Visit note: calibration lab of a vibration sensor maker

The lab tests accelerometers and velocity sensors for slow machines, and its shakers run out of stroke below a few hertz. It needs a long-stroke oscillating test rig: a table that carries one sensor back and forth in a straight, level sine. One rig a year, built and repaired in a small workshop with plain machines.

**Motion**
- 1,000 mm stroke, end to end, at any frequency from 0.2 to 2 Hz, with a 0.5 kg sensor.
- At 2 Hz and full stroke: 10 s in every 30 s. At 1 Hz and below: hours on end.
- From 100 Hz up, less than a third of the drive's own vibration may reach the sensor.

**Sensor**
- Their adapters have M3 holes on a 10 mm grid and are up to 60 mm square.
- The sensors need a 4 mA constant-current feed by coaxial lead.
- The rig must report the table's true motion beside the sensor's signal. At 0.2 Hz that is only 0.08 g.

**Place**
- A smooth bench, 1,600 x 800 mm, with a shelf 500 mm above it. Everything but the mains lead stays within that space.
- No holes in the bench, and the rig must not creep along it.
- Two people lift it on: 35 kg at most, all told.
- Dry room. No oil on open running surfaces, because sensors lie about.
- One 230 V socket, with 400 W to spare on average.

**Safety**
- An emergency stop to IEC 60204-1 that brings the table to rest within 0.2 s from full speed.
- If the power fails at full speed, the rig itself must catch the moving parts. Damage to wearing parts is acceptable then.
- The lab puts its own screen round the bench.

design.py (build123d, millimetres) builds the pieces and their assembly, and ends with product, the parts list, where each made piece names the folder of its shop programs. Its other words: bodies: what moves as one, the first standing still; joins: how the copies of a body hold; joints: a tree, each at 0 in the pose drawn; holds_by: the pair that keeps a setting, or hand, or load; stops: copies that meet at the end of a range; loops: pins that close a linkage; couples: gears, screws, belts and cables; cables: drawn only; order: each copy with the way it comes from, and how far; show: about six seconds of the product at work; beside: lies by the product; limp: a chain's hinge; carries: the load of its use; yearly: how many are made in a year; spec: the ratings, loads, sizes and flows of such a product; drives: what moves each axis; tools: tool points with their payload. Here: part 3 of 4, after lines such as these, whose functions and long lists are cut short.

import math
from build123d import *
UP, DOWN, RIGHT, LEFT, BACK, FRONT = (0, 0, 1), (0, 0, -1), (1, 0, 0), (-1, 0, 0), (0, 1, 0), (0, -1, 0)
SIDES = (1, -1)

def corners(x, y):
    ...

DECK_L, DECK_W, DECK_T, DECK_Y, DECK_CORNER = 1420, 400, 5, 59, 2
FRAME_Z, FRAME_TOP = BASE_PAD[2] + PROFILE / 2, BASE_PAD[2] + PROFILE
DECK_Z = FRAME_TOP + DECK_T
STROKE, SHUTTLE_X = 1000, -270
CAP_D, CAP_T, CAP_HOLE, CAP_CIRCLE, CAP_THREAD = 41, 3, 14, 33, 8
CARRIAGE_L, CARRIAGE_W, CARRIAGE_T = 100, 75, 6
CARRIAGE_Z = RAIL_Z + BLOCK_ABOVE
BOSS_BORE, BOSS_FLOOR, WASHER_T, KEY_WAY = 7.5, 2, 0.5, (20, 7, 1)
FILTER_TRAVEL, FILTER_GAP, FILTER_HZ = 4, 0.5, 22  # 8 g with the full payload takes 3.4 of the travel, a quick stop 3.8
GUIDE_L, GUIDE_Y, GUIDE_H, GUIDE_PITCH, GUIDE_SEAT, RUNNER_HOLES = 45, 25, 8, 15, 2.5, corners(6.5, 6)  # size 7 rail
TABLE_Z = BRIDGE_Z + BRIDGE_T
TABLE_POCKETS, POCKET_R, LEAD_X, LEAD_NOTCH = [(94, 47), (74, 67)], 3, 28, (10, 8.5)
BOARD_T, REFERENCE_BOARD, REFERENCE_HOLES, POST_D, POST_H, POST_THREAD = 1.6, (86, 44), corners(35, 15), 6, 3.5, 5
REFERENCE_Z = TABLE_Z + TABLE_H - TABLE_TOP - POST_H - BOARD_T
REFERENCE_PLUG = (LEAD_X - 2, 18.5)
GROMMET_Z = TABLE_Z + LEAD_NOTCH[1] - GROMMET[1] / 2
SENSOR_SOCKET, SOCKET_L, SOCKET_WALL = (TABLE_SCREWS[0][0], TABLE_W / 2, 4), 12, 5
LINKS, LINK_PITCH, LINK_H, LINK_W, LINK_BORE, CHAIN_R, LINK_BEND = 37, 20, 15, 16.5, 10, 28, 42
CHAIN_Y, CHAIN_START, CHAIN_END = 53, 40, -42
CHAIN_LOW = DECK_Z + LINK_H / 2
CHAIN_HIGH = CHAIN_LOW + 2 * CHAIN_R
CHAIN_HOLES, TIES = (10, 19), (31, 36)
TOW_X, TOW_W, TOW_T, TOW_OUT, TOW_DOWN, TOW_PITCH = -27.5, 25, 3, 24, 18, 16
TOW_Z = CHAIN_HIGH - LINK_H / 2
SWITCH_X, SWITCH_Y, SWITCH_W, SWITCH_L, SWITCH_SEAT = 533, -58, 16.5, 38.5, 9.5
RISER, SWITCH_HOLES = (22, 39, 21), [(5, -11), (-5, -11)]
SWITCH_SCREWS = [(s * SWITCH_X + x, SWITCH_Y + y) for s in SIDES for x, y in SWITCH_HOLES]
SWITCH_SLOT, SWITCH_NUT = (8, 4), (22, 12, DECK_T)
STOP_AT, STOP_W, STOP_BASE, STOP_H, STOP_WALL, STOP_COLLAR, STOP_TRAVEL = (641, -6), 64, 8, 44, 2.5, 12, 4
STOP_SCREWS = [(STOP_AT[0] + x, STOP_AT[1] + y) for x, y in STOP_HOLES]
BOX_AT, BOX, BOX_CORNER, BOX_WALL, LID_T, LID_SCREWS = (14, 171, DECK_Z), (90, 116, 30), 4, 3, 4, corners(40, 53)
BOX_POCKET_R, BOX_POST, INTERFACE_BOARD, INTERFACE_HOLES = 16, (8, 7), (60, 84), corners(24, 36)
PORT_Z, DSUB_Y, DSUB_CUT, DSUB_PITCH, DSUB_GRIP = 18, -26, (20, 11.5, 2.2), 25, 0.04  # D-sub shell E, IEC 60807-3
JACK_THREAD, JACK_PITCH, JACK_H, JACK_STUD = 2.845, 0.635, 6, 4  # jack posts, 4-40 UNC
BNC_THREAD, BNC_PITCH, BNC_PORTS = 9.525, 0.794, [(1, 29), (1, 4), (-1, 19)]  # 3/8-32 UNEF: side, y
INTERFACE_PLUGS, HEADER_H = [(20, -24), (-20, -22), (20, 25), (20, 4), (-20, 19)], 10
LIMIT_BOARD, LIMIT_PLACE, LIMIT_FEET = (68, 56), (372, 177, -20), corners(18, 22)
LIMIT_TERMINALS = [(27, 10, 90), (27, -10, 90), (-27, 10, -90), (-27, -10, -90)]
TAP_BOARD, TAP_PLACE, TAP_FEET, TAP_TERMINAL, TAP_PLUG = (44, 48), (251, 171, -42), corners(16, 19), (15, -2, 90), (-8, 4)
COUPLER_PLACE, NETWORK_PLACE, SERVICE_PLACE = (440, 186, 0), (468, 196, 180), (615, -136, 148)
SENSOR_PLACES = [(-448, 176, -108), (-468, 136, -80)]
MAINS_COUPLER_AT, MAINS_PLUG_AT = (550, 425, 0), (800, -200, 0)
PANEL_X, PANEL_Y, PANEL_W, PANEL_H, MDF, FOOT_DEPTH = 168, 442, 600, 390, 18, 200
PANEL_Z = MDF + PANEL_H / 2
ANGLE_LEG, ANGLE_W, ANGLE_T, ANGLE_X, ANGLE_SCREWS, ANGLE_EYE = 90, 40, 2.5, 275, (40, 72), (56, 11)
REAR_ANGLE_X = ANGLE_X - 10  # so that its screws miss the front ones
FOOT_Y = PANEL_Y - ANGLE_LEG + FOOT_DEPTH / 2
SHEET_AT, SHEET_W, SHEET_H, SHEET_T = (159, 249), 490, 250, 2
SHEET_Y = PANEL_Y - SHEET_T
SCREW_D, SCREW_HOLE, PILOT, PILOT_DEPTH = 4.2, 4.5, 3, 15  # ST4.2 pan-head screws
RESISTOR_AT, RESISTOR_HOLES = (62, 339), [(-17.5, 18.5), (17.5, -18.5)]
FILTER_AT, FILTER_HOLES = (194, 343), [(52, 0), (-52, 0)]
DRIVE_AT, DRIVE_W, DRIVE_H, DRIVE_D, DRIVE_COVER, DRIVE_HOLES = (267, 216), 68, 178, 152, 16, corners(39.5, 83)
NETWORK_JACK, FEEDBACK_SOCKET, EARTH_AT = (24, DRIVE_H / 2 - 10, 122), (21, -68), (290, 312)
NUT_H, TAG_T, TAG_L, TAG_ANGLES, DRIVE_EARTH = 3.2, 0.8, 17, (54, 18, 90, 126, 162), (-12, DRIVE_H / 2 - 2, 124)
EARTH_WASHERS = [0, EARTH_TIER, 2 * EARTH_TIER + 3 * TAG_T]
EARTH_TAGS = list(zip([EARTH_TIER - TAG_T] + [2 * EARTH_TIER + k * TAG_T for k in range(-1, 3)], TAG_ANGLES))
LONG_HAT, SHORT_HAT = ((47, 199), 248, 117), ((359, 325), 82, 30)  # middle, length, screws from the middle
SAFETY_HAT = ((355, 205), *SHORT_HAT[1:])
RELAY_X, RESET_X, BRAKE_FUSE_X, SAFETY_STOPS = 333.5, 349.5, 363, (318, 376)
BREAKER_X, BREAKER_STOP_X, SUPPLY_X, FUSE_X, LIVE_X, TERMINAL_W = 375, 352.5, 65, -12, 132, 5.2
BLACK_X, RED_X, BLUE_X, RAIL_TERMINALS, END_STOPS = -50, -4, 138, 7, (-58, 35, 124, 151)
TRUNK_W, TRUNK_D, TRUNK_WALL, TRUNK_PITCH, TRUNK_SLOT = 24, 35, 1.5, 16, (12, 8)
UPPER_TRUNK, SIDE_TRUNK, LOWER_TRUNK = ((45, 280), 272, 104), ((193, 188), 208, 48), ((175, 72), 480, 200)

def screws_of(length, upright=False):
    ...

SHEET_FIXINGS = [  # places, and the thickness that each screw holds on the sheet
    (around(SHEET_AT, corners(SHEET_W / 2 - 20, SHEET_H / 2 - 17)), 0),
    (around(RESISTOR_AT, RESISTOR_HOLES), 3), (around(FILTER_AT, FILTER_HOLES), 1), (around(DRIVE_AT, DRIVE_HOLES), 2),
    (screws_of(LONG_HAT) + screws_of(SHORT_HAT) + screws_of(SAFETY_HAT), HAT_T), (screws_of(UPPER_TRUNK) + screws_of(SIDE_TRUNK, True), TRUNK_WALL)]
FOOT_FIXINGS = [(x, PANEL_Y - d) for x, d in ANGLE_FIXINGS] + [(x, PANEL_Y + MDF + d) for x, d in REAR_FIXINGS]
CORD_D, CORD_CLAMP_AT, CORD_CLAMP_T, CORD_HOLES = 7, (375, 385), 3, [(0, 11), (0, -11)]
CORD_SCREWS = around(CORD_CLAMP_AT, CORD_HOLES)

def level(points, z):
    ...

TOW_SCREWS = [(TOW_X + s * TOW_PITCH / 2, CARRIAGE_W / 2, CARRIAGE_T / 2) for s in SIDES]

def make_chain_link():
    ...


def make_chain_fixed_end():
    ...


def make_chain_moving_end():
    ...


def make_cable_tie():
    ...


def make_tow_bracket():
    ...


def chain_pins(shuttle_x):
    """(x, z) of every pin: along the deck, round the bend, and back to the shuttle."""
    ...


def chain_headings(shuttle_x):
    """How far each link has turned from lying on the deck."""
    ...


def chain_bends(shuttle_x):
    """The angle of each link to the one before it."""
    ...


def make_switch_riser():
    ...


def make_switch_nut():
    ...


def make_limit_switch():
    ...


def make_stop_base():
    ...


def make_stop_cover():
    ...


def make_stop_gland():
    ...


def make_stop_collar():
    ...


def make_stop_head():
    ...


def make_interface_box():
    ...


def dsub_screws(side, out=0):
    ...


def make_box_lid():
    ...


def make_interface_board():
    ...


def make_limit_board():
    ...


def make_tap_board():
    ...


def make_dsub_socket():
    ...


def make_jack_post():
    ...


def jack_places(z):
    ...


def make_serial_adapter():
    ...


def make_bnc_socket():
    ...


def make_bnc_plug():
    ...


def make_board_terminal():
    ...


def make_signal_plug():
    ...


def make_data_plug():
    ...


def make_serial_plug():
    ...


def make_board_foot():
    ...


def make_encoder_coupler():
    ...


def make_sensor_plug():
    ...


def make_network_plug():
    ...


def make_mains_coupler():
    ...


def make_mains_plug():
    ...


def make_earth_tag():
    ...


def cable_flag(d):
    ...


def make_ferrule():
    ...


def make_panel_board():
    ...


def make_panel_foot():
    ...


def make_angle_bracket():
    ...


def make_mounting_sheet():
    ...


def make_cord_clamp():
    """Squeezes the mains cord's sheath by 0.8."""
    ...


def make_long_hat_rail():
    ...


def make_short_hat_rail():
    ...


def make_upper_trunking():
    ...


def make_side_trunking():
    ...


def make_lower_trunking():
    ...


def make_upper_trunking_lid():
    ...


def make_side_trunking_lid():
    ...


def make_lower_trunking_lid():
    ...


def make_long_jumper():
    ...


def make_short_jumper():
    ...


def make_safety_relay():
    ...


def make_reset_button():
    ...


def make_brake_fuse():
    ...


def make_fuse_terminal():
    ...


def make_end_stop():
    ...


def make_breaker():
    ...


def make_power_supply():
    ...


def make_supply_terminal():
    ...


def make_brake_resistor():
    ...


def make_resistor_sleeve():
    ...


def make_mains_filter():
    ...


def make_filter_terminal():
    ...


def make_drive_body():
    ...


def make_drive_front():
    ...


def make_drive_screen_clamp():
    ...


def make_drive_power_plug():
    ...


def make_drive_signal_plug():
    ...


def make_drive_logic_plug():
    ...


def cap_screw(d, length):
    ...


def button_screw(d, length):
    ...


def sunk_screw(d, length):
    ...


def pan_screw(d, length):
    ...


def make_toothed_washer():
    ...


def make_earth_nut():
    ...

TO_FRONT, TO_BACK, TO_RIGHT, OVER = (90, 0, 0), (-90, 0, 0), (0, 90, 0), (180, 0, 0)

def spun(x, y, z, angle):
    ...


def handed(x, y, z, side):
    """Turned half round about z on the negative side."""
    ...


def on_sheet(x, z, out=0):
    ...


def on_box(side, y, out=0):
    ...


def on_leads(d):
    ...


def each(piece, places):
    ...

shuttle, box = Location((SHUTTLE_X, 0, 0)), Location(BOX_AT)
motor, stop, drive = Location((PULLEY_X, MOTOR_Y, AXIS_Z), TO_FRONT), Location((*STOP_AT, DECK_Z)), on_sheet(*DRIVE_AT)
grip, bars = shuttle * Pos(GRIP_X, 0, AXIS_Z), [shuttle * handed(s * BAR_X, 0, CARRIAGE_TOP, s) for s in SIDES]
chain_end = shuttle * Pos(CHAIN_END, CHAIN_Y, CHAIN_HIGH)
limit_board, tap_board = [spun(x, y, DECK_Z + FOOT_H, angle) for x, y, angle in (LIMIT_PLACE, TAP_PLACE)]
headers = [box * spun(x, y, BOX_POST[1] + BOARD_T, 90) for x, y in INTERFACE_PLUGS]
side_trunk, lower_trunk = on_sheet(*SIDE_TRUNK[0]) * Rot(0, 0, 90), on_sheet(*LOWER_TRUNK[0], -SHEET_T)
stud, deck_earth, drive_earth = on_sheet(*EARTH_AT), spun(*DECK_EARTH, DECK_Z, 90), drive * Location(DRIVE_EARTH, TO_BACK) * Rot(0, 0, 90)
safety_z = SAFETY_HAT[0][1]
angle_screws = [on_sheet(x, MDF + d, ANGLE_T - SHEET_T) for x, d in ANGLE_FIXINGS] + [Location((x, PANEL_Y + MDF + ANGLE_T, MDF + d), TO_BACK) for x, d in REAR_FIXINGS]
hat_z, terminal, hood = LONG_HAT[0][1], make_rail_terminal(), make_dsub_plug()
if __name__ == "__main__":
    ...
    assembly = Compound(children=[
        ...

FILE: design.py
        shuttle * Pos(TOW_X, CARRIAGE_W / 2, TOW_Z) * make_tow_bracket(),  # Tow bracket-1
        *each(button_screw(3, 8), [shuttle * Location((x, y + TOW_T, CARRIAGE_Z + z), TO_BACK) for x, y, z in TOW_SCREWS]),  # Tow screw
        Location((CHAIN_START, CHAIN_Y, CHAIN_LOW), (0, 180, 0)) * make_chain_fixed_end(),  # Chain fixed end-1
        *each(make_chain_link(), [Location((x, CHAIN_Y, z), (0, 180 + a, 0)) for (x, z), a in zip(chain_pins(SHUTTLE_X), chain_headings(SHUTTLE_X))]),  # Chain link
        chain_end * make_chain_moving_end(),  # Chain moving end-1
        *each(button_screw(3, 5), [(CHAIN_START + x, CHAIN_Y, DECK_Z + 2) for x in CHAIN_HOLES] + [chain_end * Pos(x, 0, 2 - LINK_H / 2) for x in CHAIN_HOLES]),  # Chain screw
        *each(make_cable_tie(), [chain_end * Pos(x, 0, 0) for x in TIES] + [(CHAIN_START + x, CHAIN_Y, CHAIN_LOW) for x in TIES]),  # Cable tie

        *each(make_switch_riser(), [(s * SWITCH_X, SWITCH_Y, DECK_Z) for s in SIDES]),  # Switch riser
        *each(make_limit_switch(), [(s * SWITCH_X, SWITCH_Y, DECK_Z + RISER[2]) for s in SIDES]),  # Limit switch
        *each(make_switch_nut(), [(s * SWITCH_X, SWITCH_Y + SWITCH_HOLES[0][1], FRAME_TOP - SWITCH_NUT[2]) for s in SIDES]),  # Switch nut
        *each(cap_screw(3, 40), level(SWITCH_SCREWS, DECK_Z + RISER[2] + SWITCH_SEAT)),  # Switch screw
        stop * make_stop_base(),  # Stop base-1
        stop * make_stop_cover(),  # Stop cover-1
        stop * make_stop_collar(),  # Stop collar-1
        stop * make_stop_head(),  # Stop head-1
        stop * Location((0, STOP_W / 2, STOP_H / 2), TO_BACK) * make_stop_gland(),  # Stop gland-1
        *each(button_screw(4, 8), level(STOP_SCREWS, DECK_Z + STOP_WALL)),  # Stop screw

        box * make_interface_box(),  # Interface box-1
        box * Pos(0, 0, BOX[2]) * make_box_lid(),  # Box lid-1
        *each(sunk_screw(3, 10), [box * Pos(x, y, BOX[2] + LID_T) for x, y in LID_SCREWS]),  # Lid screw
        box * Pos(0, 0, BOX_POST[1]) * make_interface_board(),  # Interface board-1
        *each(button_screw(3, 8), [box * Pos(x, y, BOX_POST[1] + BOARD_T) for x, y in INTERFACE_HOLES]),  # Interface screw
        *each(make_dsub_socket(), [on_box(s, DSUB_Y) for s in SIDES]),  # D-sub socket
        *each(make_jack_post(), [on_box(s, y, 1) for s in SIDES for _, y, _ in dsub_screws(s)]),  # D-sub screw
        on_box(1, DSUB_Y, 1) * hood,  # Link plug-1
        on_box(-1, DSUB_Y, 1) * make_serial_adapter(),  # Serial adapter-1
        *each(make_bnc_socket(), [on_box(s, y) for s, y in BNC_PORTS]),  # BNC socket
        *each(make_bnc_plug(), [on_box(s, y) for s, y in BNC_PORTS]),  # BNC plug
        limit_board * make_limit_board(),  # Limit board-1
        tap_board * make_tap_board(),  # Tap board-1
        *each(make_board_terminal(), [on * spun(x, y, BOARD_T, a) for on, places in ((limit_board, LIMIT_TERMINALS), (tap_board, [TAP_TERMINAL])) for x, y, a in places]),  # Board terminal
        *each(make_signal_plug(), headers[2:] + [tap_board * Pos(*TAP_PLUG, BOARD_T)]),  # Signal plug
        headers[0] * make_data_plug(),  # Data plug-1
        headers[1] * make_serial_plug(),  # Serial plug-1
        *each(make_board_foot(), [on * Pos(x, y, 0) for on, places in ((limit_board, LIMIT_FEET), (tap_board, TAP_FEET)) for x, y in places]),  # Board foot
        spun(*COUPLER_PLACE[:2], DECK_Z, COUPLER_PLACE[2]) * make_encoder_coupler(),  # Encoder coupler-1
        *each(make_sensor_plug(), [spun(x, y, DECK_Z + 10.9, a) * Rot(*TO_FRONT) for x, y, a in SENSOR_PLACES]),  # Sensor plug
        spun(*SERVICE_PLACE[:2], DECK_Z + 16.5, SERVICE_PLACE[2]) * Rot(*TO_FRONT) * Rot(0, 0, 90) * hood,  # Service plug-1
        *each(cable_flag(3), on_leads(3)),  # Lead flag
        *each(cable_flag(5), on_leads(5)),  # Cable flag
        *each(cable_flag(CORD_D), on_leads(CORD_D)),  # Cord flag
        *each(make_network_plug(), [drive * Location(NETWORK_JACK, TO_BACK), spun(*NETWORK_PLACE[:2], DECK_Z + 4.5, NETWORK_PLACE[2]) * Rot(*TO_FRONT)]),  # Network plug
        Location(MAINS_COUPLER_AT) * make_mains_coupler(),  # Mains coupler-1
        spun(*MAINS_PLUG_AT, -90) * make_mains_plug(),  # Mains plug-1

        Location((PANEL_X, FOOT_Y, MDF)) * make_panel_foot(),  # Panel foot-1
        on_sheet(PANEL_X, PANEL_Z, -SHEET_T) * make_panel_board(),  # Panel board-1
        *each(make_angle_bracket(), [(PANEL_X + s * ANGLE_X, PANEL_Y, MDF) for s in SIDES] + [spun(PANEL_X + s * REAR_ANGLE_X, PANEL_Y + MDF, MDF, 180) for s in SIDES]),  # Angle bracket
        *each(pan_screw(SCREW_D, 16), level(FOOT_FIXINGS, MDF + ANGLE_T) + angle_screws),  # Angle screw
        on_sheet(*SHEET_AT, -SHEET_T) * make_mounting_sheet(),  # Mounting sheet-1
        *each(pan_screw(SCREW_D, 16), [on_sheet(x, z, grip) for places, grip in SHEET_FIXINGS + [(screws_of(LOWER_TRUNK), TRUNK_WALL - SHEET_T)] for x, z in places]),  # Panel screw
        on_sheet(*LONG_HAT[0]) * make_long_hat_rail(),  # Long hat rail-1
        *each(make_short_hat_rail(), [on_sheet(*hat[0]) for hat in (SHORT_HAT, SAFETY_HAT)]),  # Short hat rail
        on_sheet(*UPPER_TRUNK[0]) * make_upper_trunking(),  # Upper trunking-1
        on_sheet(*UPPER_TRUNK[0]) * make_upper_trunking_lid(),  # Upper trunking lid-1
        side_trunk * make_side_trunking(),  # Side trunking-1
        side_trunk * make_side_trunking_lid(),  # Side trunking lid-1
        lower_trunk * make_lower_trunking(),  # Lower trunking-1
        lower_trunk * make_lower_trunking_lid(),  # Lower trunking lid-1
        on_sheet(*RESISTOR_AT) * make_brake_resistor(),  # Brake resistor-1
        *each(make_resistor_sleeve(), [on_sheet(*RESISTOR_AT) * handed(0, 0, 12, s) * Rot(*TO_RIGHT) for s in SIDES]),  # Resistor sleeve
        on_sheet(*FILTER_AT) * make_mains_filter(),  # Mains filter-1
        *each(make_filter_terminal(), [on_sheet(*FILTER_AT) * handed(x, y, 25, x) * Rot(*TO_RIGHT) for x, y in corners(44, 12)]),  # Filter terminal
        on_sheet(BREAKER_X, SHORT_HAT[0][1]) * make_breaker(),  # Breaker-1
        *each(make_ferrule(), [(BREAKER_X + s * 9, SHEET_Y - 32, SHORT_HAT[0][1] + 41.5) for s in SIDES]),  # Ferrule
        on_sheet(RELAY_X, safety_z) * make_safety_relay(),  # Safety relay-1
        on_sheet(RESET_X, safety_z) * make_reset_button(),  # Reset button-1
        on_sheet(BRAKE_FUSE_X, safety_z) * make_brake_fuse(),  # Brake fuse-1
        on_sheet(SUPPLY_X, hat_z) * make_power_supply(),  # Power supply-1
        *each(make_supply_terminal(), [on_sheet(SUPPLY_X, hat_z + s * 36.5, 100) for s in SIDES]),  # Supply terminal
        *each(terminal, [on_sheet(BLACK_X + k * TERMINAL_W, hat_z) for k in range(RAIL_TERMINALS)]),  # Black terminal
        *each(terminal, [on_sheet(RED_X + k * TERMINAL_W, hat_z) for k in range(RAIL_TERMINALS)]),  # Red terminal
        *each(terminal, [on_sheet(BLUE_X + k * TERMINAL_W, hat_z) for k in range(2)]),  # Blue terminal
        on_sheet(LIVE_X, hat_z) * terminal,  # Orange terminal-1
        on_sheet(FUSE_X, hat_z) * make_fuse_terminal(),  # Fuse terminal-1
        *each(make_long_jumper(), [on_sheet(x, hat_z) for x in (BLACK_X, RED_X)]),  # Long jumper
        on_sheet(BLUE_X, hat_z) * make_short_jumper(),  # Short jumper-1
        *each(make_end_stop(), [on_sheet(x, z) for xs, z in ((END_STOPS, hat_z), ([BREAKER_STOP_X], SHORT_HAT[0][1]), (SAFETY_STOPS, safety_z)) for x in xs]),  # End stop
        drive * make_drive_body(),  # Drive body-1
        drive * make_drive_front(),  # Drive front-1
        drive * Pos(-7, 38, DRIVE_D) * make_drive_power_plug(),  # Drive power plug-1
        drive * Pos(21, -23, DRIVE_D) * make_drive_signal_plug(),  # Drive signal plug-1
        *each(make_drive_logic_plug(), [drive * spun(-7, -67, DRIVE_D, 90), drive * Location((4, DRIVE_H / 2 - 2, 105), TO_BACK)]),  # Drive logic plug
        drive * spun(*FEEDBACK_SOCKET, DRIVE_D - JACK_H, 90) * hood,  # Drive encoder plug-1
        drive * Pos(-45, -46, DRIVE_D - DRIVE_COVER) * make_drive_screen_clamp(),  # Drive screen clamp-1
        Location((*CORD_CLAMP_AT, MDF)) * make_cord_clamp(),  # Cord clamp-1
        *each(pan_screw(SCREW_D, 16), level(CORD_SCREWS, MDF + CORD_CLAMP_T)),  # Cord screw
        stud * Location((0, 0, -SHEET_T), OVER) * button_screw(4, 20),  # Earth stud-1
        *each(make_toothed_washer(), [stud * Pos(0, 0, z) for z in EARTH_WASHERS] + [deck_earth, drive_earth]),  # Toothed washer
        *each(make_earth_nut(), [stud * Pos(0, 0, z + WASHER_T) for z in EARTH_WASHERS]),  # Earth nut
        *each(make_earth_tag(), [stud * spun(0, 0, *tag) for tag in EARTH_TAGS] + [at * Pos(0, 0, WASHER_T) for at in (deck_earth, drive_earth)]),  # Earth tag
        *each(button_screw(4, 6), [at * Pos(0, 0, WASHER_T + TAG_T) for at in (deck_earth, drive_earth)]),  # Earth screw
    ])


# ---------------------------------------------------------------- Product

def made(name, material, finish):
    return {name: {"folder": name.lower().replace(" ", "_"), "material": material, "finish": finish}}


def bought(name, what, material, finish, grams, **more):
    return {name: {"bought": what, "material": material, "finish": finish, "grams": grams, **more}}


def thread(d, pitch, start, end, male=False):
    return {"male": male, "d": d, "pitch": pitch, "from": start, "to": end}


def copies(name, last, first=1):
    return [f"{name}-{k}" for k in range(first, last + 1)]


def put(names, way=UP, travel=60):
    return {"put": [names] if isinstance(names, str) else names, "from": way, "travel": travel}


def group(name, first, *steps):
    return {"group": name, "steps": [{"put": [first]}, *steps]}


def shaft_group(name, shaft, k):
    """A pulley between its two bearings, built on the shaft."""
    rings = [[f"Bearing inner ring-{n}", f"Bearing outer ring-{n}"] for n in (2 * k - 1, 2 * k)]
    return group(name, shaft, put(rings[0], FRONT), put(f"Key-{k}", RIGHT), put(f"Pulley-{k}", FRONT), put(rings[1], FRONT), put(f"Circlip-{k}", FRONT))

def lead(d, colour, *points):
    """A cable through points on the frame, or (body, point); it runs level through its highest and lowest ones."""
    stops = [p if isinstance(p[0], str) else ("frame", p) for p in points]
    steps = [Vector(b[1]) - Vector(a[1]) for a, b in zip(stops, stops[1:])]
    ways = [Vector(a.X + b.X, a.Y + b.Y, a.Z + b.Z if a.Z * b.Z > 0 else 0).normalized() for a, b in zip(steps[:1] + steps, steps + steps[-1:])]
    return {"d": d, "finish": f"{colour} plastic", "through": [[body, list(at), list(way)] for (body, at), way in zip(stops, ways)]}


def chain_leads(side):
    """One of the two twisted pairs to the references: blue from the box to the chain, black from there to the table."""
    y, splice = CHAIN_Y + 1.5 * side, CHAIN_START + 45
    ribbon = [(100, 145 - 1.5 * side, 65), (126, 144 - 1.5 * side, 65), (152 - 1.5 * side, 128, 65), (160 - 1.5 * side, 98, 61),
              (148 - side, 68 + side, 55), (115, y + 2, CHAIN_LOW), (splice, y, CHAIN_LOW)]
    links = [(body, (x, y, z)) for body, (x, z) in zip(CHAIN_BODIES[1:], REST_PINS)]
    loop = [("carriage", (SHUTTLE_X + u, y + v, CHAIN_HIGH + w)) for u, v, w in ((CHAIN_END, 0, 0), (-9, 0, 0), (-1, 0, 0), (16, 9, 7), (33 + side, 10, 9), (36 + 1.5 * side, -3, 3))]
    entry = [("platform", (SHUTTLE_X + u + 1.5 * side, v, z))
             for u, v, z in ((LEAD_X, 39, GROMMET_Z), (LEAD_X, 33, GROMMET_Z), (REFERENCE_PLUG[0], REFERENCE_PLUG[1] + 5, REFERENCE_Z + 3.2))]
    return [lead(3, "#6f9fd8", *ribbon), lead(3, BLACK, ribbon[-1], *links, *loop, *entry)]


def sensor_lead():
    """The coaxial lead of the sensor under test: its spare length lies by the box, and it runs through the chain beside the pairs."""
    spare = [(-61, 190, 65), (-76, 190, 76), (-80, 186, 114), (-101, 162, 108), (-111, 125, 70), (-86, 94, 50), (-60, 104, 49), (-84, 140, 70), (-60, 170, 110), (-44, 168, 98),
             (-74, 130, 74), (-62, 106, 53), (-14, 102, 56), (30, 104, 66), (70, 94, 62), (104, 78, 52), (104, 58, 56), (CHAIN_START + 45, CHAIN_Y, CHAIN_LOW + 0.7),
             (CHAIN_START + 26, CHAIN_Y, CHAIN_LOW + 0.7)]
    turns = [math.radians(a) for a in [0] + chain_headings(SHUTTLE_X)]
    links = [(body, (x + 2.3 * math.sin((a + b) / 2), CHAIN_Y, z + 2.3 * math.cos((a + b) / 2))) for body, (x, z), a, b in zip(CHAIN_BODIES[1:], REST_PINS, turns, turns[1:])]
    loop = [("carriage", (SHUTTLE_X + u, CHAIN_Y + v, CHAIN_HIGH + w)) for u, v, w in ((CHAIN_END, 0, -2.3), (-28, 3.8, 0), (-15, 0, 1), (-2, 0, 1), (22, 13, 13), (42, 12, 7))]
    x, y, z = SENSOR_SOCKET
    return lead(2, BLACK, *spare, *links, *loop, *[("platform", (SHUTTLE_X + x, y + out, TABLE_Z + z)) for out in (SOCKET_L + 4, SOCKET_L)])


def box_wires(header, side, y):
    """The pair from a header on the interface board to a socket in the box's wall."""
    (x0, y0, z0), (u, v) = BOX_AT, INTERFACE_PLUGS[header]
    top, back = z0 + BOX_POST[1] + BOARD_T + HEADER_H, x0 + side * (BOX[0] / 2 - 8)
    return [lead(1, colour, (x0 + u, y0 + v + k, top), (x0 + u + 5 * side, y0 + (v + y) / 2 + k, top + 5), (back - 6 * side, y0 + y + k, z0 + PORT_Z + 2), (back, y0 + y + k, z0 + PORT_Z))
            for k, colour in ((1.5, RED), (-1.5, BLACK))]


def sine_cycle(seconds, step=10):
    peak, rate = STROKE // 2, 2 * math.pi / seconds
    stations = [*range(SHUTTLE_X, peak, step), *range(peak, -peak, -step), *range(-peak, SHUTTLE_X + 1, step)]
    return [{"move": {"stroke": b - SHUTTLE_X, "filter": b * (rate / (2 * math.pi * FILTER_HZ)) ** 2,
                      **{f"chain {k + 1}": bend - REST_BENDS[k] for k, bend in enumerate(chain_bends(b))}},
             "seconds": abs(math.asin(b / peak) - math.asin(a / peak)) / rate, "steady": True} for a, b in zip(stations, stations[1:])]


REST_PINS, REST_BENDS = chain_pins(SHUTTLE_X), chain_bends(SHUTTLE_X)
CHAIN_BODIES = ["frame", *[f"link {k + 1}" for k in range(LINKS)]]
RATED_TORQUE, PEAK_TORQUE, TOP_RPM = 0.637, 2.23, 6000  # N m, N m, 1/min
ALLOY, SECTION_ALLOY, SHEET_ALLOY = "aluminium 6061-T6", "aluminium 6063-T6", "aluminium 5052-H32"
MOTOR = "AC servo motor 40 mm, long stack, 200 W, 200 V 1.7 A, 0.637 N m rated, 2.23 N m peak, 6000 rpm, with 17-bit encoder"
DRIVE = "servo drive 230 V, 3 A rated, 6 A peak, with safe torque off, brake chopper, fan and plug set"
CHAIN = "cable chain 15 x 16.5, pitch 20, radius 28, 37 links with end brackets"
GUIDE = "profile rail and carriage miniature 7, long, 45 long, 1.37 kN"
STOP = "emergency stop station 64 x 64, 40 mm head, 2 NC, with cable gland"
SUPPLY = "rail power supply 230 V to 24 V 2.5 A 60 W"
MAINS_FILTER = "mains filter 250 V 10 A with insulated blade terminals"
BNC = "BNC bulkhead socket 3/8-32 with its bayonet cable plug"
BLACK, GREY, BLUE, BROWN, RED, EARTH, YELLOW, SKY = "black", "#8f9194", "#2f6fc0", "#5b3a29", "#c0392b", "#8fae3a", "#e8b02a", "#3fa9dc"

SCREWS = {
    "Frame screw": "ISO7380 M8x20", "Housing screw": "ISO4762 M4x40", "Cap screw": "ISO10642 M3x10",
    "Motor screw": "ISO4762 M4x14", "Block screw": "ISO10642 M4x14", "Belt screw": "ISO10642 M3x14", "Tension screw": "ISO4762 M3x45",
    "Guide screw": "ISO4762 M2x8", "Bar screw": "ISO10642 M3x12", "Runner screw": "ISO4762 M2x4", "Rail screw": "ISO10642 M5x20", "Anchor screw": "ISO7380 M3x6",
    "Bridge screw": "ISO7380 M3x8", "Reference screw": "ISO7380 M2.5x5", "Tow screw": "ISO7380 M3x8",
    "Chain screw": "ISO7380 M3x5", "Stop screw": "ISO7380 M4x8", "Lid screw": "ISO10642 M3x10",
    "Interface screw": "ISO7380 M3x8", "Angle screw": "TAPPING 4.2x16", "Panel screw": "TAPPING 4.2x16",
    "Cord screw": "TAPPING 4.2x16", "Earth screw": "ISO7380 M4x6"}

LOCKING_SCREWS = [thread(JACK_THREAD, JACK_PITCH, start, end, male=True) for start, end in zip(jack_places(JACK_H), jack_places(JACK_H - JACK_STUD))]

PIECES = {
    **made("Deck", ALLOY, "aluminium"),
    **made("Frame rail", SECTION_ALLOY, "aluminium"),
    **made("Cross member", SECTION_ALLOY, "aluminium"),
    **made("Base pad", "rubber NR", "black rubber"),
    **made("Beam", SECTION_ALLOY, "#45463f anodised aluminium"),
    **made("Foot clamp", ALLOY, "aluminium"),
    **made("Drive housing", "acetal (POM)", "black plastic"),
    **made("Idler housing", "acetal (POM)", "black plastic"),
    **made("Housing sleeve", "stainless steel 303", "stainless steel"),
    **made("Stop plate", "structural steel S355", "zinc steel"),
    **made("Buffer", "foam", "black plastic"),
    **made("Drive shaft", "stainless steel 303", "stainless steel"),
    **made("Idler shaft", "stainless steel 303", "stainless steel"),
    **made("Bearing cap", ALLOY, "#1c1d20 anodised aluminium"),
    **made("Motor bracket", ALLOY, "aluminium"),
    **made("Carriage plate", ALLOY, "aluminium"),
    **made("Bearing block", ALLOY, "aluminium"),
    **made("Tension anchor", ALLOY, "aluminium"),
    **made("Fixed anchor", ALLOY, "aluminium"),
    **made("Belt clamp", ALLOY, "aluminium"),
    **made("Magnet bar", ALLOY, "aluminium"),
    **made("Damper vane", "copper", "copper"),
    **made("Damper yoke", "steel DC01", "zinc steel"),
    **made("Bridge", "structural steel S355", "zinc steel"),
    **made("Filter frame", ALLOY, "#1c1d20 anodised aluminium"),
    **made("Sensor table", ALLOY, "aluminium"),
    **made("Lead grommet", "rubber EPDM", "black rubber"),
    **made("Tow bracket", SHEET_ALLOY, "aluminium"),
    **made("Switch nut", ALLOY, "aluminium"),
    **made("Switch riser", "PLA", "#ccf21c plastic"),
    **made("Interface box", ALLOY, "#8b8d90 anodised aluminium"),
    **made("Box lid", ALLOY, "#8b8d90 anodised aluminium"),
    **made("Reference board", "FR4", "green plastic"),
    **made("Interface board", "FR4", "green plastic"),
    **made("Limit board", "FR4", "#c49a5c plastic"),
    **made("Tap board", "FR4", "#7a4a2c plastic"),
    **made("Panel board", "MDF", "MDF"),
    **made("Panel foot", "MDF", "MDF"),
    **made("Angle bracket", "galvanised steel DX51D", "zinc steel"),
    **made("Mounting sheet", SHEET_ALLOY, "aluminium"),

    **{name: {"bought": size} for name, size in SCREWS.items()},
    "Foot screw": {"bought": "ISO4762 M5x12", "finish": "blackened steel"},
    "Switch screw": {"bought": "ISO4762 M3x40", "finish": "stainless steel"},
    "Deck screw": {"bought": "ISO10642 M6x16", "finish": "stainless steel"},
    "Table screw": {"bought": "ISO4762 M5x16", "finish": "stainless steel"},
    "Dowel": {"bought": "ISO2338 4x12"},
    "Anchor washer": {"bought": "ISO7089 M3"},
    "Filter pad": {"bought": "FOOT 6x1.5"},
    "Bearing inner ring": {"bought": "BEARING 6000"},
    "Bearing outer ring": {"bought": "BEARING 6000"},
    "Vane screw": {"bought": "ISO10642 M3x8", "material": "brass", "finish": "brass"},  # steel would catch the magnets that pass over it
    "Earth stud": {"bought": "ISO7380 M4x20", "finish": "zinc steel"},
    "Earth nut": {"bought": "ISO4032 M4"},
    "Board foot": {"bought": "FOOT 8x3"},
    **bought("Slot nut", "T-slot nut for profile, slot 8, M6, steel", "mild steel", "zinc steel", 13.8, threads=[thread(6, 1, (0, 0, 1.2), (0, 0, -6.4))]),
    **bought("Key", "parallel key DIN6885 A 3 x 3 x 10, steel C45", "steel C45", "bright steel", 0.7),
    **bought("Circlip", "shaft circlip DIN 471 10 x 1, groove 9.6 x 1.1", "spring steel", "blackened steel", 0.4, flexible=True),
    **bought("Pulley", "timing pulley AT5, 14 teeth, 16 mm belt, bore 10, keyway", "aluminium 6061", "aluminium", 14),
    **bought("Belt", "timing belt AT5, 16 wide, open, 2415 long, polyurethane with steel cords", "TPU", "#dfe9ee plastic", 130, flexible=True),
    **bought("Coupling", "double disc coupling 32 x 41, keyed clamp hubs, bores 10 and 8, 2.5 N m", "aluminium 6061", "aluminium", 68),
    **bought("Motor flange", MOTOR, "aluminium A380", "aluminium", 45),
    **bought("Motor stator", MOTOR, "steel", "black paint", 385),
    **bought("Motor rotor", MOTOR, "steel", "bright steel", 133),
    **bought("Motor encoder", MOTOR, "PBT-GF30", "black plastic", 40),
    **bought("Motor connector", MOTOR, "PA6", "black plastic", 50),
    **bought("Liner", "open polymer plain bearing liner 10 x 12 x 29, dry running", "acetal (POM)", "#e3d9a0 plastic", 1.2, flexible=True),
    **bought("Floating liner", "open polymer plain bearing liner 10 x 12 x 29, floating 0.3, dry running", "acetal (POM)", "#e3d9a0 plastic", 1, flexible=True),
    **bought("Guide rail", GUIDE, "bearing steel", "ground steel", 10),
    **bought("Guide runner", GUIDE, "bearing steel", "ground steel", 15, threads=[thread(2, 0.4, (x, y, GUIDE_H), (x, y, GUIDE_H - 2.5)) for x, y in RUNNER_HOLES]),
    **bought("Centring magnet", "neodymium block magnet N52H 40 x 10 x 6", "neodymium", "nickel", 18),  # grade H bears the field of the magnet that it faces
    **bought("Damper magnet", "neodymium block magnet N52 30 x 10 x 4", "neodymium", "nickel", 9),
    **bought("Reference plug", "keyed board connector JST SH, 4 poles, with its plug", "PA6", "white plastic", 0.2),
    **bought("Sensor socket", "SMB coaxial cable socket, right angle, with M3 stud", "brass", "gold", 2.5, threads=[thread(3, 0.5, (0, 0, 0), (0, 0, -3.5), male=True)]),
    **bought("Chain link", CHAIN, "PA6-GF30", "black plastic", 2.6),
    **bought("Chain fixed end", CHAIN, "PA6-GF30", "black plastic", 3),
    **bought("Chain moving end", CHAIN, "PA6-GF30", "black plastic", 3.5),
    **bought("Cable tie", "cable tie 2.5 x 100, nylon, 80 N", "PA6", "#3d9be0 plastic", 0.2, flexible=True),
    **bought("Limit switch", "inductive proximity switch 16.5 x 16.5 x 38.5, range 5 mm, 24 V 15 mA, PNP normally closed", "PBT-GF30", "#17a99f plastic", 22),
    **bought("Stop base", STOP, "ABS", "light grey plastic", 18),
    **bought("Stop cover", STOP, "ABS", "#f2cf1d plastic", 34),
    **bought("Stop collar", STOP, "PA6", "black plastic", 40),
    **bought("Stop head", STOP, "PA6", "#c8262c plastic", 14),
    **bought("Stop gland", STOP, "PA6", "black plastic", 4),
    **bought("D-sub socket", "D-sub panel socket, 9 poles, solder cups", "steel", "nickel", 7),
    **bought("D-sub screw", "D-sub jack post, 6 high, 4-40 UNC inside, with M3 stud", "brass", "nickel", 1,
             threads=[thread(3, 0.5, (0, 0, 0), (0, 0, -JACK_STUD), male=True), thread(JACK_THREAD, JACK_PITCH, (0, 0, JACK_H), (0, 0, 1))]),
    **bought("Link plug", "D-sub cable plug, 9 poles, plastic hood, with thumb screws", "ABS", "black plastic", 18, threads=LOCKING_SCREWS),
    **bought("Service plug", "D-sub cable plug, 9 poles, metallised hood", "ABS", "chrome", 20),
    **bought("Serial adapter", "D-sub gender changer, 9 poles, with locking screws", "steel", "nickel", 12, threads=LOCKING_SCREWS),
    **bought("BNC socket", BNC, "brass", "nickel", 9, threads=[thread(BNC_THREAD, BNC_PITCH, (0, 0, 0), (0, 0, -7), male=True)]),
    **bought("BNC plug", BNC, "brass", "nickel", 12),
    **bought("Board terminal", "board screw terminal block, 3 poles, pitch 5.08, 10 A", "PA6", "#e8702a plastic", 4),
    **bought("Signal plug", "keyed board connector JST XH, 2 poles, with its plug", "PA6", "white plastic", 0.6),
    **bought("Data plug", "keyed board connector JST XH, 5 poles, with its plug", "PA6", "white plastic", 1.2),
    **bought("Serial plug", "keyed board connector JST XH, 6 poles, with its plug", "PA6", "white plastic", 1.4),
    **bought("Encoder coupler", "mated pair of D-sub cable plugs, 15 poles, in hoods", "ABS", "#1c3f9e plastic", 50),
    **bought("Sensor plug", "round cable plug MIL-C-5015, 2 poles, with boot", "aluminium 6061", "#33352f anodised aluminium", 22),
    **bought("Network plug", "RJ45 plug with boot", "PC", f"{YELLOW} plastic", 3),
    **bought("Mains coupler", "in-line mains plug and socket IEC 60320 C13 / C14, 250 V 10 A, with cord grips", "PVC", "black plastic", 90),
    **bought("Mains plug", "mains plug BS 1363, 230 V, with 5 A fuse and cord grip", "PVC", "black plastic", 55),
    **bought("Long hat rail", "top-hat rail EN 60715 35 x 7.5, 248 long", "steel", "zinc steel", 90),
    **bought("Short hat rail", "top-hat rail EN 60715 35 x 7.5, 82 long", "steel", "zinc steel", 30),
    **{name: entry for place, (_, length, _) in (("Upper", UPPER_TRUNK), ("Side", SIDE_TRUNK), ("Lower", LOWER_TRUNK))
       for part, grams_a_mm in (("trunking", 0.14), ("trunking lid", 0.06))
       for name, entry in bought(f"{place} {part}", f"slotted wiring duct 24 x 35 with snap-on lid, {length} long", "PVC", "#85888a plastic", round(grams_a_mm * length)).items()},
    **bought("Brake resistor", "aluminium-clad braking resistor 47 ohm, type HS100", "aluminium 6063", "#d1a032 anodised aluminium", 115),
    **bought("Resistor sleeve", "silicone insulating boot for a 4 mm terminal", "silicone", "#6f9fd8 rubber", 0.3),
    **bought("Cord clamp", "cord grip, saddle clamp for a 7 mm cable", "PA6", "black plastic", 1.3),
    **bought("Mains filter", MAINS_FILTER, "steel", "nickel", 420),
    **bought("Filter terminal", MAINS_FILTER, "PA6", "#a82432 plastic", 2),
    **bought("Breaker", "two-pole circuit breaker and main switch 230 V C6", "PA6 V0", "light grey plastic", 220),
    **bought("Safety relay", "two-channel safety relay 24 V 2 W, 22.5 wide, monitored reset, 2 instant contacts and 2 delayed 0.3 s", "PA6 V0", "#f2cf1d plastic", 170),
    **bought("Reset button", "rail push button 9 wide, 1 NO, 16 A", "PA6 V0", "light grey plastic", 45),
    **bought("Brake fuse", "rail fuse holder with 10 x 38 fuse 2 A gPV, 1000 V DC", "PA6 V0", "light grey plastic", 60),
    **bought("Ferrule", "insulated wire ferrule 1.5 mm2", "PP", "#c8262c plastic", 0.2),
    **{name: entry for kind in ("Lead", "Cable", "Cord") for name, entry in bought(f"{kind} flag", "self-adhesive wrap-round tag, 10 wide", "PVC", "#f2e23a plastic", 0.2, flexible=True).items()},
    **bought("Long jumper", "plug-in jumper for rail terminals, 7 poles, 24 A", "brass", "nickel", 6),
    **bought("Short jumper", "plug-in jumper for rail terminals, 2 poles, 24 A, insulated", "PA6 V0", "light grey plastic", 1.5),
    **bought("Power supply", SUPPLY, "PC V0", "#3558b0 plastic", 340),
    **bought("Supply terminal", SUPPLY, "PA6 V0", "#4f9a6a plastic", 8),
    **bought("Black terminal", "rail terminal 2.5 mm2 24 A, black, bridged", "PA6 V0", "black plastic", 8),
    **bought("Red terminal", "rail terminal 2.5 mm2 24 A, red, bridged", "PA6 V0", "#a82432 plastic", 8),
    **bought("Blue terminal", "rail terminal 2.5 mm2 24 A, blue, bridged", "PA6 V0", "#3c8fd0 plastic", 8),
    **bought("Orange terminal", "rail terminal 2.5 mm2 24 A, orange", "PA6 V0", "#e8702a plastic", 8),
    **bought("Fuse terminal", "rail fuse terminal with 5 x 20 fuse 2 A", "PA6 V0", "#b3aca0 plastic", 20),
    **bought("End stop", "snap-on end bracket for top-hat rail", "PA6", "#8d8a76 plastic", 9),
    **bought("Drive body", DRIVE, "aluminium A380", "#3c3e42 paint", 1350, threads=[thread(4, 0.7, DRIVE_EARTH, (DRIVE_EARTH[0], DRIVE_EARTH[1] - CAP_THREAD, DRIVE_EARTH[2]))]),
    **bought("Drive front", DRIVE, "PC-ABS V0", "#e6e4dc plastic", 110),
    **bought("Drive power plug", DRIVE, "PA6 V0", "black plastic", 20),
    **bought("Drive signal plug", DRIVE, "PA6 V0", "black plastic", 20),
    **bought("Drive logic plug", DRIVE, "PA6 V0", "black plastic", 6),
    **bought("Drive encoder plug", DRIVE, "zinc", "nickel", 40),
    **bought("Drive screen clamp", DRIVE, "PA6 V0", "black plastic", 6),
    **bought("Toothed washer", "toothed lock washer DIN 6797 A 4.3", "spring steel", "zinc steel", 0.1),
    **bought("Earth tag", "insulated ring terminal M4, 1.5 mm2", "copper", "#a82432 plastic", 1),
}

LINERS = ["Floating liner-1", "Liner-1", "Floating liner-2", "Liner-2"]
ON_INTERFACE = [*copies("Signal plug", 3), "Data plug-1", "Serial plug-1"]
JOINS = [
    *[[f"Base pad-{k}", "Frame rail-1" if k <= 3 else "Frame rail-2", "glue"] for k in range(1, 7)],
    *[[dowel, "Deck-1", "press"] for dowel in copies("Dowel", 4)],
    *[[name, f"Bearing block-{k}", "snap"] for k, name in enumerate(LINERS, 1)],
    *[[f"Bearing inner ring-{k}", f"{end} shaft-1", "press"] for k, end in enumerate(("Drive", "Drive", "Idler", "Idler"), 1)],
    *[[f"Buffer-{k}", f"Stop plate-{k}", "glue"] for k in (1, 2)],
    *[[f"Filter pad-{k}", "Magnet bar-1" if k <= 2 else "Magnet bar-2", "glue"] for k in range(1, 5)],
    ["Lead grommet-1", "Sensor table-1", "glue"],
    ["Coupling-1", "Drive shaft-1", "clamp"], ["Coupling-1", "Motor rotor-1", "clamp"],
    *[[f"Centring magnet-{k}", seat, "glue"] for k, seat in enumerate(("Magnet bar-1", "Magnet bar-2", "Filter frame-1", "Filter frame-1"), 1)],
    *[[magnet, "Bridge-1", "glue"] for magnet in copies("Damper magnet", 4)],
    *[[f"Cable tie-{k}", f"Chain {end} end-1", "tie"] for k, end in enumerate(("moving", "moving", "fixed", "fixed"), 1)],
    ["Reference plug-1", "Reference board-1", "solder"], ["Signal plug-4", "Tap board-1", "solder"], ["Board terminal-5", "Tap board-1", "solder"],
    *[[name, "Interface board-1", "solder"] for name in ON_INTERFACE],
    *[[name, "Limit board-1", "solder"] for name in copies("Board terminal", 4)],
    *[[f"Board foot-{k}", "Limit board-1" if k <= 4 else "Tap board-1", "glue"] for k in range(1, 9)],
    *[[sleeve, "Brake resistor-1", "press"] for sleeve in copies("Resistor sleeve", 2)], ["Network plug-1", "Drive body-1", "snap"],
    *[[name, "Deck-1", "rests"] for name in ("Interface box-1", "Encoder coupler-1", "Service plug-1", "Network plug-2", *copies("Sensor plug", 2), *copies("Board foot", 8))],
    ["Long jumper-1", "Black terminal-1", "press"], ["Long jumper-2", "Red terminal-1", "press"], ["Short jumper-1", "Blue terminal-1", "press"],
]
ON_LONG_HAT = [*copies("Black terminal", RAIL_TERMINALS), *copies("Red terminal", RAIL_TERMINALS), *copies("Blue terminal", 2),
               "Orange terminal-1", "Fuse terminal-1", *copies("End stop", len(END_STOPS))]
JOINS += [[name, "Long hat rail-1", "snap"] for name in ON_LONG_HAT + ["Power supply-1"]]
ON_SHORT_HATS = [["Breaker-1", "End stop-5"], ["Safety relay-1", "Reset button-1", "Brake fuse-1", *copies("End stop", 7, 6)]]
JOINS += [[name, f"Short hat rail-{k}", "snap"] for k, units in enumerate(ON_SHORT_HATS, 1) for name in units]

ENDS = [(1, "Drive", RIGHT), (2, "Idler", LEFT)]
ORDER = [
    # Base
    *[group(f"rail {k}", f"Frame rail-{k}", put(copies("Base pad", 3 * k, 3 * k - 2), DOWN)) for k in (1, 2)],
    {"put": ["@rail 1", "@rail 2"]},
    *[put([f"Slot nut-{k}", f"Slot nut-{k + 5}"], RIGHT, DECK_L) for k in range(1, 6)],
    *[step for k, way in ((1, RIGHT), (2, LEFT)) for step in (
        group(f"frame end {k}", f"Cross member-{k}", put(f"Slot nut-{9 + 2 * k}", BACK, 100), put(f"Slot nut-{10 + 2 * k}", FRONT, 100),
              put(f"Frame screw-{2 * k - 1}", BACK), put(f"Frame screw-{2 * k}", FRONT)),
        put(f"@frame end {k}", way))],
    group("deck", "Deck-1", put(copies("Dowel", 4)), put(copies("Switch riser", 2)), put(copies("Limit switch", 2)), put(copies("Switch nut", 2), DOWN), put(copies("Switch screw", 4))),
    put("@deck"), put(copies("Deck screw", 14)),

    # The axis is built aside. The belt's ends are laid in their open clamps, and the carriage plate then covers them.
    *[group(f"block {k}", f"Bearing block-{k}", put(name, RIGHT)) for k, name in enumerate(LINERS, 1)],
    *[step for k, end, way in ENDS for step in (
        shaft_group(f"{end} pulley", f"{end} shaft-1", k),
        group(f"{end} end", f"{end} housing-1", put(f"@{end} pulley", BACK, 80), put(f"Bearing cap-{k}", BACK),
              put(copies("Cap screw", 2 * k, 2 * k - 1), BACK)))],
    group("axis", "Beam-1", *[put(f"@block {k}", LEFT, 400) for k in range(1, 5)],
          *[step for k, end, way in ENDS for step in (
              put(f"Buffer-{k}", way), put(f"Stop plate-{k}", way), put(copies("Rail screw", 2 * k, 2 * k - 1), way), put(f"@{end} end", way),
              put(copies("Housing sleeve", 2 * k, 2 * k - 1), way), put(copies("Housing screw", 2 * k, 2 * k - 1), way, 80))],
          put(copies("Belt clamp", 2)), {"put": ["Belt-1"], "in_place": "threaded"},  # meanwhile the clamps lie on a packer on the beam
          put(["Tension anchor-1", "Fixed anchor-1"]), put(copies("Belt screw", 4)), put("Tension screw-1", LEFT, 80),
          put("Carriage plate-1"), put(copies("Block screw", 8)), put(copies("Anchor washer", 4)), put(copies("Anchor screw", 4))),
    put("@axis"), put(copies("Foot clamp", 4), FRONT), put(copies("Foot clamp", 8, 5), BACK), put(copies("Foot screw", 8)),

    # Motor
    put("Key-3", RIGHT), put("Coupling-1", BACK), put("Motor bracket-1"), put(copies("Foot screw", 10, 9)),
    put(["Motor flange-1", "Motor stator-1", "Motor rotor-1", "Motor encoder-1", "Motor connector-1"], BACK), put(copies("Motor screw", 2), BACK, 120),

    # Filter and table
    put(copies("Guide rail", 2)), put(copies("Guide screw", 6)), put(copies("Guide runner", 2), RIGHT),
    put("Damper yoke-1"), put("Damper vane-1"), put(copies("Vane screw", 4)),
    put(copies("Magnet bar", 2)), put(copies("Bar screw", 4)), put("Centring magnet-1", RIGHT), put("Centring magnet-2", LEFT),
    put(copies("Filter pad", 2), RIGHT), put(copies("Filter pad", 4, 3), LEFT),
    group("platform", "Filter frame-1", put(copies("Centring magnet", 4, 3), DOWN), put("Bridge-1"), put(copies("Bridge screw", 4)),
          *[put(magnet, DOWN) for magnet in copies("Damper magnet", 4)]),
    put("@platform"), put(copies("Runner screw", 8)),
    group("references", "Reference board-1", put("Reference plug-1")),
    group("table", "Sensor table-1", put("@references", DOWN), put(copies("Reference screw", 4), DOWN), put("Sensor socket-1", BACK), put("Lead grommet-1", DOWN)),
    put("@table"), put(copies("Table screw", 4)),

    # Chain and stop station
    put("Tow bracket-1", BACK), put(copies("Tow screw", 2), BACK),
    put(["Chain fixed end-1", "Chain moving end-1"]), put(copies("Chain screw", 4)),
    *[{"put": [link], "in_place": "opened"} for link in copies("Chain link", LINKS)],  # the chain comes snapped together, and its ends spring over the brackets' studs
    {"put": copies("Cable tie", 4), "in_place": "tied"},
    put("Stop base-1"), put(copies("Stop screw", 2)), put(["Stop cover-1", "Stop collar-1", "Stop head-1", "Stop gland-1"]),
    put("Toothed washer-4"), put("Earth tag-6"), put("Earth screw-1"),

    # Interface box and small boards
    group("interface", "Interface board-1", put(ON_INTERFACE)),
    group("box", "Interface box-1", put("@interface"), put(copies("Interface screw", 4)),
          put(["D-sub socket-1", *copies("BNC socket", 2)], RIGHT), put(["D-sub socket-2", "BNC socket-3"], LEFT),
          put(copies("D-sub screw", 2), RIGHT), put(copies("D-sub screw", 4, 3), LEFT), put("Box lid-1"), put(copies("Lid screw", 4))),
    put("@box"), put(["Link plug-1", *copies("BNC plug", 2)], RIGHT), put(["Serial adapter-1", "BNC plug-3"], LEFT),
    group("limit board", "Limit board-1", put(copies("Board terminal", 4)), put(copies("Board foot", 4), DOWN)), put("@limit board"),
    group("tap board", "Tap board-1", put(["Board terminal-5", "Signal plug-4"]), put(copies("Board foot", 8, 5), DOWN)), put("@tap board"),

    # Control panel
    group("sheet", "Mounting sheet-1", put("Earth stud-1", BACK), put("Toothed washer-1", FRONT), put("Earth nut-1", FRONT)),
    group("resistor", "Brake resistor-1", put("Resistor sleeve-1", RIGHT), put("Resistor sleeve-2", LEFT)),
    group("panel", "Panel foot-1", put(copies("Angle bracket", 2)), put(copies("Angle screw", 4)), put("Cord clamp-1"), put(copies("Cord screw", 2)),
          put("Panel board-1", BACK), put(copies("Angle screw", 12, 9), FRONT),
          put(copies("Angle bracket", 4, 3)), put(copies("Angle screw", 8, 5)), put(copies("Angle screw", 16, 13), BACK),
          put("@sheet", FRONT), put(copies("Panel screw", 4), FRONT), put("Earth tag-1", FRONT), put("Toothed washer-2", FRONT), put("Earth nut-2", FRONT),
          *[put(tag, FRONT) for tag in copies("Earth tag", 5, 2)], put("Toothed washer-3", FRONT), put("Earth nut-3", FRONT), put("@resistor", FRONT),
          put(["Long hat rail-1", *copies("Short hat rail", 2), "Upper trunking-1", "Lower trunking-1"], FRONT), put("Side trunking-1", FRONT),
          put(["Mains filter-1", *copies("Filter terminal", 4)], FRONT), put(copies("Panel screw", 8, 5) + copies("Panel screw", 24, 13), FRONT),
          put(["Drive body-1", "Drive front-1", "Drive power plug-1", "Drive signal plug-1", *copies("Drive logic plug", 2), "Drive encoder plug-1", "Drive screen clamp-1"], FRONT),
          put(copies("Panel screw", 12, 9), FRONT, 200), put("Toothed washer-5"), put("Earth tag-7"), put("Earth screw-2"),
          *[put(name, FRONT) for name in sum(ON_SHORT_HATS, ON_LONG_HAT)], put(["Power supply-1", *copies("Supply terminal", 2)], FRONT),
          put([*copies("Long jumper", 2), "Short jumper-1"], FRONT), put(copies("Ferrule", 2)),
          put(["Upper trunking lid-1", "Lower trunking lid-1"], FRONT), put("Side trunking lid-1", FRONT), put("Network plug-1")),
    put("@panel", BACK),
    put(["Encoder coupler-1", "Service plug-1", "Network plug-2", "Mains coupler-1", "Mains plug-1", *copies("Sensor plug", 2)]),
    {"put": [*copies("Lead flag", 2), *copies("Cable flag", 2), "Cord flag-1"], "in_place": "wound"},
]

MAINS_TAG, DECK_TAG, DRIVE_TAG, FILTER_TAG, SUPPLY_TAG = [tuple((on_sheet(*EARTH_AT) * spun(0, 0, *tag) * Pos(TAG_L, 0, 2.5)).position) for tag in EARTH_TAGS]
DRIVE_FORK = (196, SHEET_Y - TRUNK_D / 2, 252)  # inside the side trunking the drive's mains lead parts into its two cores

# Supply rails
#   230 V, 1.8 A (5 A peak): fused plug, in-line coupler, cord clamp, C6 breaker, mains filter, orange (L) and blue (N) terminals;
#     from there to the servo drive and the 24 V supply, in 1.5 mm2.
#   Earth: a stud of its own on the sheet, and from it to filter, drive, 24 V supply and deck; the motor by its own lead.
#   24 V, 2.5 A: blue supply, 2 A fuse terminal, red (+) and black (0 V) terminals; feeds the drive's logic (1 A), the safety relay (0.1 A)
#     and the limit board (50 mA), which passes it on to the tap board and the interface box (60 mA).
#   5 V, 50 mA: regulator on the interface board, through the chain to the reference board, which makes its own 3.3 V.
# Loads and inputs
#   Motor, 1.7 A rated and 6 A peak: the drive's 6 A output, by the black 4 x 0.75 mm2 lead. It has no holding brake.
#   Encoder: the drive's feedback socket, by the light blue lead and the blue coupler.
#   Brake resistor: the drive's chopper, by two wires through the upper trunking. The brown one passes a 2 A DC fuse,
#     which clears a shorted chopper's 7 A within a second. The drive feeds its own fan.
#   Limit switches: grey leads under the deck to the limit board, and on to the drive's limit inputs.
#   Stop button, category 1 of IEC 60204-1: its two contacts open the two channels of the safety relay, by the grey four-core lead.
#     An instant contact opens the drive's stop input, and it brakes within 0.15 s, at 8 g reached in 50 ms, which keeps the filter off its pads.
#     After 0.3 s two delayed contacts open both safe-torque-off inputs, on the drive's top plug. Only the reset button closes them again.
#   Seven references: RS-485 in the chain's lead and the blue ribbon to the box, and RS-232 from there.
#   Sensor under test: 4 mA from the box's left BNC socket, by a coaxial lead through the chain to the gold socket on the table.
#     The two right BNC leads take its buffered signal to the drive's analogue input, and bring back the drive's cycle mark.
CABLES = [
    # Mains
    lead(CORD_D, BLACK, (776, -200, 10), (745, -198, 10), (700, -178, 28), (670, -141, 58), (653, -113, 72), (633, -88, 86), (603, -46, 96), (588, 5, 95.5), (576, 70, 95),
         (566, 139, 95), (560, 210, 88), (590, 310, 46), (640, 370, 18), (642, 412, 14), (612, 425, 14), (599.5, 425, 14)),
    lead(CORD_D, BLACK, (500.5, 425, 14), (492, 425, 16), (468, 418, 30), (428, 392, 30), (398, 385, 22), (382, 385, 21.1), (368, 385, 21.1), (350, 385, 21.5),
         (300, 380, 22), (225, 366, 22), (178, 378, 24), (160, 412, 34), (159, 424, 54), (159, 424.5, 70)),
    lead(2.5, BROWN, (159, 424.5, 70), (175, 424, 77), (355, 426, 77), (380, 425, 77), (383, 425, 92), (391, 416, 160), (391, 414, 235), (384, 408, 265), (384, 408, 283.5)),
    lead(2.5, BLUE, (159, 424.5, 70), (175, 418, 77), (340, 419, 77), (364, 422, 77), (367, 422, 92), (384, 418, 150), (385, 414, 235), (368, 408, 268), (366, 408, 283.5)),
    lead(2.5, EARTH, (159, 424.5, 70), (175, 429, 73), (308, 430, 73), (332, 427, 76), (335, 427, 92), (392, 428, 135), (397, 426, 200), (388, 430, 256), (338, 430, 272),
         (324, 425, 295), (318, 424, 336), (308, 431, 338), MAINS_TAG),
    lead(2.5, BROWN, (384, 408, 366.5), (384, 408, 375), (379, 409, 386), (358, 413, 391), (328, 420, 372), (295, 416, 357), (262, 415, 355)),
    lead(2.5, BLUE, (366, 408, 366.5), (366, 408, 375), (361, 406, 386), (343, 406, 388), (322, 410, 362), (298, 413, 335), (262, 415, 331)),
    lead(2.5, BLUE, (126, 415, 355), (113, 415, 351), (108, 416, 332), (109, 421, 294), (109, 421, 266), (119, 416, 250), (139, 414, 240), (143, 414, 223)),
    lead(2.5, BROWN, (126, 415, 331), (110, 421, 329), (95, 426, 314), (93, 424, 294), (93, 424, 266), (104, 422, 247), (127, 415, 237), (132, 414, 223)),
    lead(2.5, BROWN, (132, 414, 175), (130, 412, 158), (108, 380, 134), (82, 342, 128), (69, 333, 140), (68, 333, 156)),
    lead(2.5, BLUE, (143, 414, 175), (140, 412, 154), (110, 382, 126), (74, 344, 121), (57, 333, 137), (56, 333, 156)),
    lead(6, BLACK, (251, 280, 272), (230, 281, 267), (215, 302, 259), (215, 350, 254), (217, 402, 252), (208, 421, 252), DRIVE_FORK),
    lead(2.5, BROWN, DRIVE_FORK, (178, 424.5, 253), (153, 424, 251), (137, 420, 239), (LIVE_X, 414, 223)),  # in one twin ferrule with the filter's live core
    lead(2.5, BLUE, DRIVE_FORK, (178, 421, 251), (157, 421, 247), (143, 419, 237), (BLUE_X, 414, 223)),
    lead(2.5, EARTH, FILTER_TAG, (274, 426, 335), (266, 410, 344), (252, 402, 343), (238, 402, 343)),
    lead(2.5, EARTH, DRIVE_TAG, (290, 426, 348), (282, 404, 352), (266, 385, 322), (255, 352, 308), (255, 333, 306)),
    lead(2.5, EARTH, DECK_TAG, (314, 424, 320), (324, 408, 308), (345, 396, 276), (380, 396, 250), (382, 396, 150), (350, 385, 95), (338, 370, 40), (326, 310, 32), (312, 262, 51), (310, 225, 50)),
    lead(2.5, EARTH, SUPPLY_TAG, (264, 428, 319), (248, 434, 312), (206, 434, 311), (196, 433, 292), (198, 431, 236), (196, 428, 156), (186, 423, 141), (170, 421, 139),
         (124, 384, 118), (88, 346, 118), (75, 333, 138), (74, 333, 156)),
    # Brake resistor
    lead(2.5, BLUE, (14, 428, 339), (9, 428, 339), (2, 420, 338), (12, 408, 335), (60, 408, 326), (76, 418, 312), (77, 421, 294), (80, 420, 283), (100, 412, 282), (170, 418, 284), (205, 421, 284),
         (214, 402, 284), (214, 305, 280), (228, 280, 260), (251, 278, 256)),
    lead(2.5, BROWN, (110, 428, 339), (115, 428, 339), (122, 428, 333), (125, 426, 318), (125, 424, 294), (128, 425, 283), (170, 426, 282), (190, 424, 286), (196, 422, 304),
         (220, 418, 311), (300, 416, 308), (322, 416, 300), (345, 416, 275), (361, 416, 262), (363, 416, 245.5)),
    lead(2.5, BROWN, (363, 416, 164.5), (361, 414, 140), (335, 400, 119), (245, 330, 118), (224, 292, 130), (222, 284, 155), (222, 284, 185), (226, 270, 222), (232, 270, 254), (251, 278, 261)),
    # 24 V
    lead(2, BROWN, (74, 333, 242), (73, 340, 257), (66, 390, 254), (61, 417, 258), (61, 422, 270), (50, 422, 277), (-8, 422, 277), (-19, 421, 268), (-15, 416, 250), (-12, 414, 231)),
    lead(2, BLUE, (56, 333, 242), (55, 340, 261), (48, 390, 257), (45, 417, 258), (45, 422, 270), (34, 416, 274), (-40, 416, 274), (-51, 421, 269), (-44, 414, 244), (-40, 414, 223)),
    lead(2, BROWN, (-12, 414, 167), (-11, 414, 154), (-2, 414, 148), (6, 414, 156), (6, 414, 175)),
    lead(2, RED, (17, 414, 175), (12, 416, 140), (16, 420, 105), (15, 424, 84), (26, 422, 70), (140, 433, 68), (205, 430, 68), (221, 425, 74), (223, 423, 88), (224, 398, 106),
         (232, 310, 108), (246, 280, 122), (255, 279, 143)),
    lead(2, BLUE, (-40, 414, 175), (-44, 416, 140), (-35, 420, 105), (-33, 424, 84), (-22, 422, 68), (140, 412, 66), (220, 414, 66), (237, 423, 72), (239, 423, 88), (238, 398, 104),
         (242, 310, 104), (256, 280, 120), (265, 279, 143)),
    lead(2, RED, (27, 414, 175), (29, 418, 140), (31, 426, 105), (31, 425, 84), (42, 431, 72), (140, 436, 71), (400, 432, 70), (420, 426, 68), (438, 395, 46), (400, 300, 42),
         (350, 250, 60), (332, 218, 60), (335, 203, 57), (347, 202, 56.6)),
    lead(2, BLACK, (-29, 414, 175), (-27, 418, 140), (-18, 426, 105), (-17, 425, 84), (-6, 431, 66), (140, 436, 65), (400, 430, 65), (420, 423, 64), (433, 393, 43), (395, 300, 39),
         (345, 252, 57), (326, 218, 58), (331, 199, 57), (345.5, 197, 56.6)),
    lead(3, BLACK, (344, 192.5, 56.6), (328, 194, 62), (312, 180, 72), (318, 152, 60), (306, 128, 50), (282, 134, 54), (264.5, 156, 56.6)),
    lead(3, BLACK, (248, 179, 61.6), (244, 183, 80), (222, 196, 82), (192, 178, 54), (170, 138, 49), (140, 124, 49), (124, 134, 60), (100, 143, 65)),
    # Motor and encoder
    lead(7, BLACK, (251, 280, 234), (229, 281, 226), (214, 302, 204), (214, 345, 190), (214, 385, 160), (216, 385, 100), (245, 385, 45), (315, 350, 28), (358, 305, 52), (366, 290, 96),
         (392, 290, 132), (455, 290, 143), (532, 290, 111), (570, 272, 72), (561, 226, 62), (545, 192, 66), (541.5, 172, 67)),
    lead(6, SKY, (288, 254, 148), (285, 233, 143), (270, 224, 122), (252, 248, 102), (244, 300, 96), (256, 348, 92), (292, 356, 60), (343, 334, 22), (402, 315, 34),
         (434, 275, 52), (440, 248, 55), (440, 229.5, 55)),
    lead(7, BLACK, (440, 142.5, 55), (443, 124, 54), (468, 98, 51), (510, 92, 55), (535, 110, 65), (539.5, 130, 67)),
    # Limit switches and stop circuit
    *[lead(4, GREY, *[(s * x, y, z) for x, y, z in ((SWITCH_X, -79, 76), (530, -94, 75), (513, -101, 71), (501, -82, 65), (499, -61, 52), (496, -54, 34), (480, -35, 12), (440, 20, 3))],
           (430 + 5 * s, 130, 3), (480, 176 + 4 * s, 14), (492, 179 + 3 * s, 44), (486, 177 + 4 * s, 70), (455, 172 + 7 * s, 76), (424, 163 + 9 * s, 68), (402 + 3.4 * s, 166 + 9.4 * s, 56.6)) for s in SIDES],
    lead(4, GREY, (338.5, 178.5, 56.6), (322, 187, 57), (318, 225, 62), (335, 262, 92), (336, 272, 160), (320, 277, 182), (297, 277, 185)),
    lead(5, GREY, (641, 22, 69), (641, 44, 69), (646, 72, 74), (676, 92, 86), (696, 66, 92), (668, 46, 98), (622, 70, 102), (612, 112, 116), (645, 140, 114), (655, 190, 82), (612, 244, 56),
         (540, 290, 46), (440, 320, 60), (385, 345, 90), (344, 368, 128), (340, 372, 155.5)),
    lead(3, BLUE, (340, 372, 254.5), (340, 364, 268), (336, 330, 268), (330, 295, 238), (318, 278, 206), (297, 277, 205)),
    lead(4, BLACK, (328, 372, 254.5), (327, 370, 290), (315, 355, 328), (283, 338, 334), (271, 335, 319)),
    lead(2, RED, (255, 283, 143), (250, 284, 122), (262, 300, 112), (305, 360, 110), (324, 371, 132), (326, 372, 155.5)),
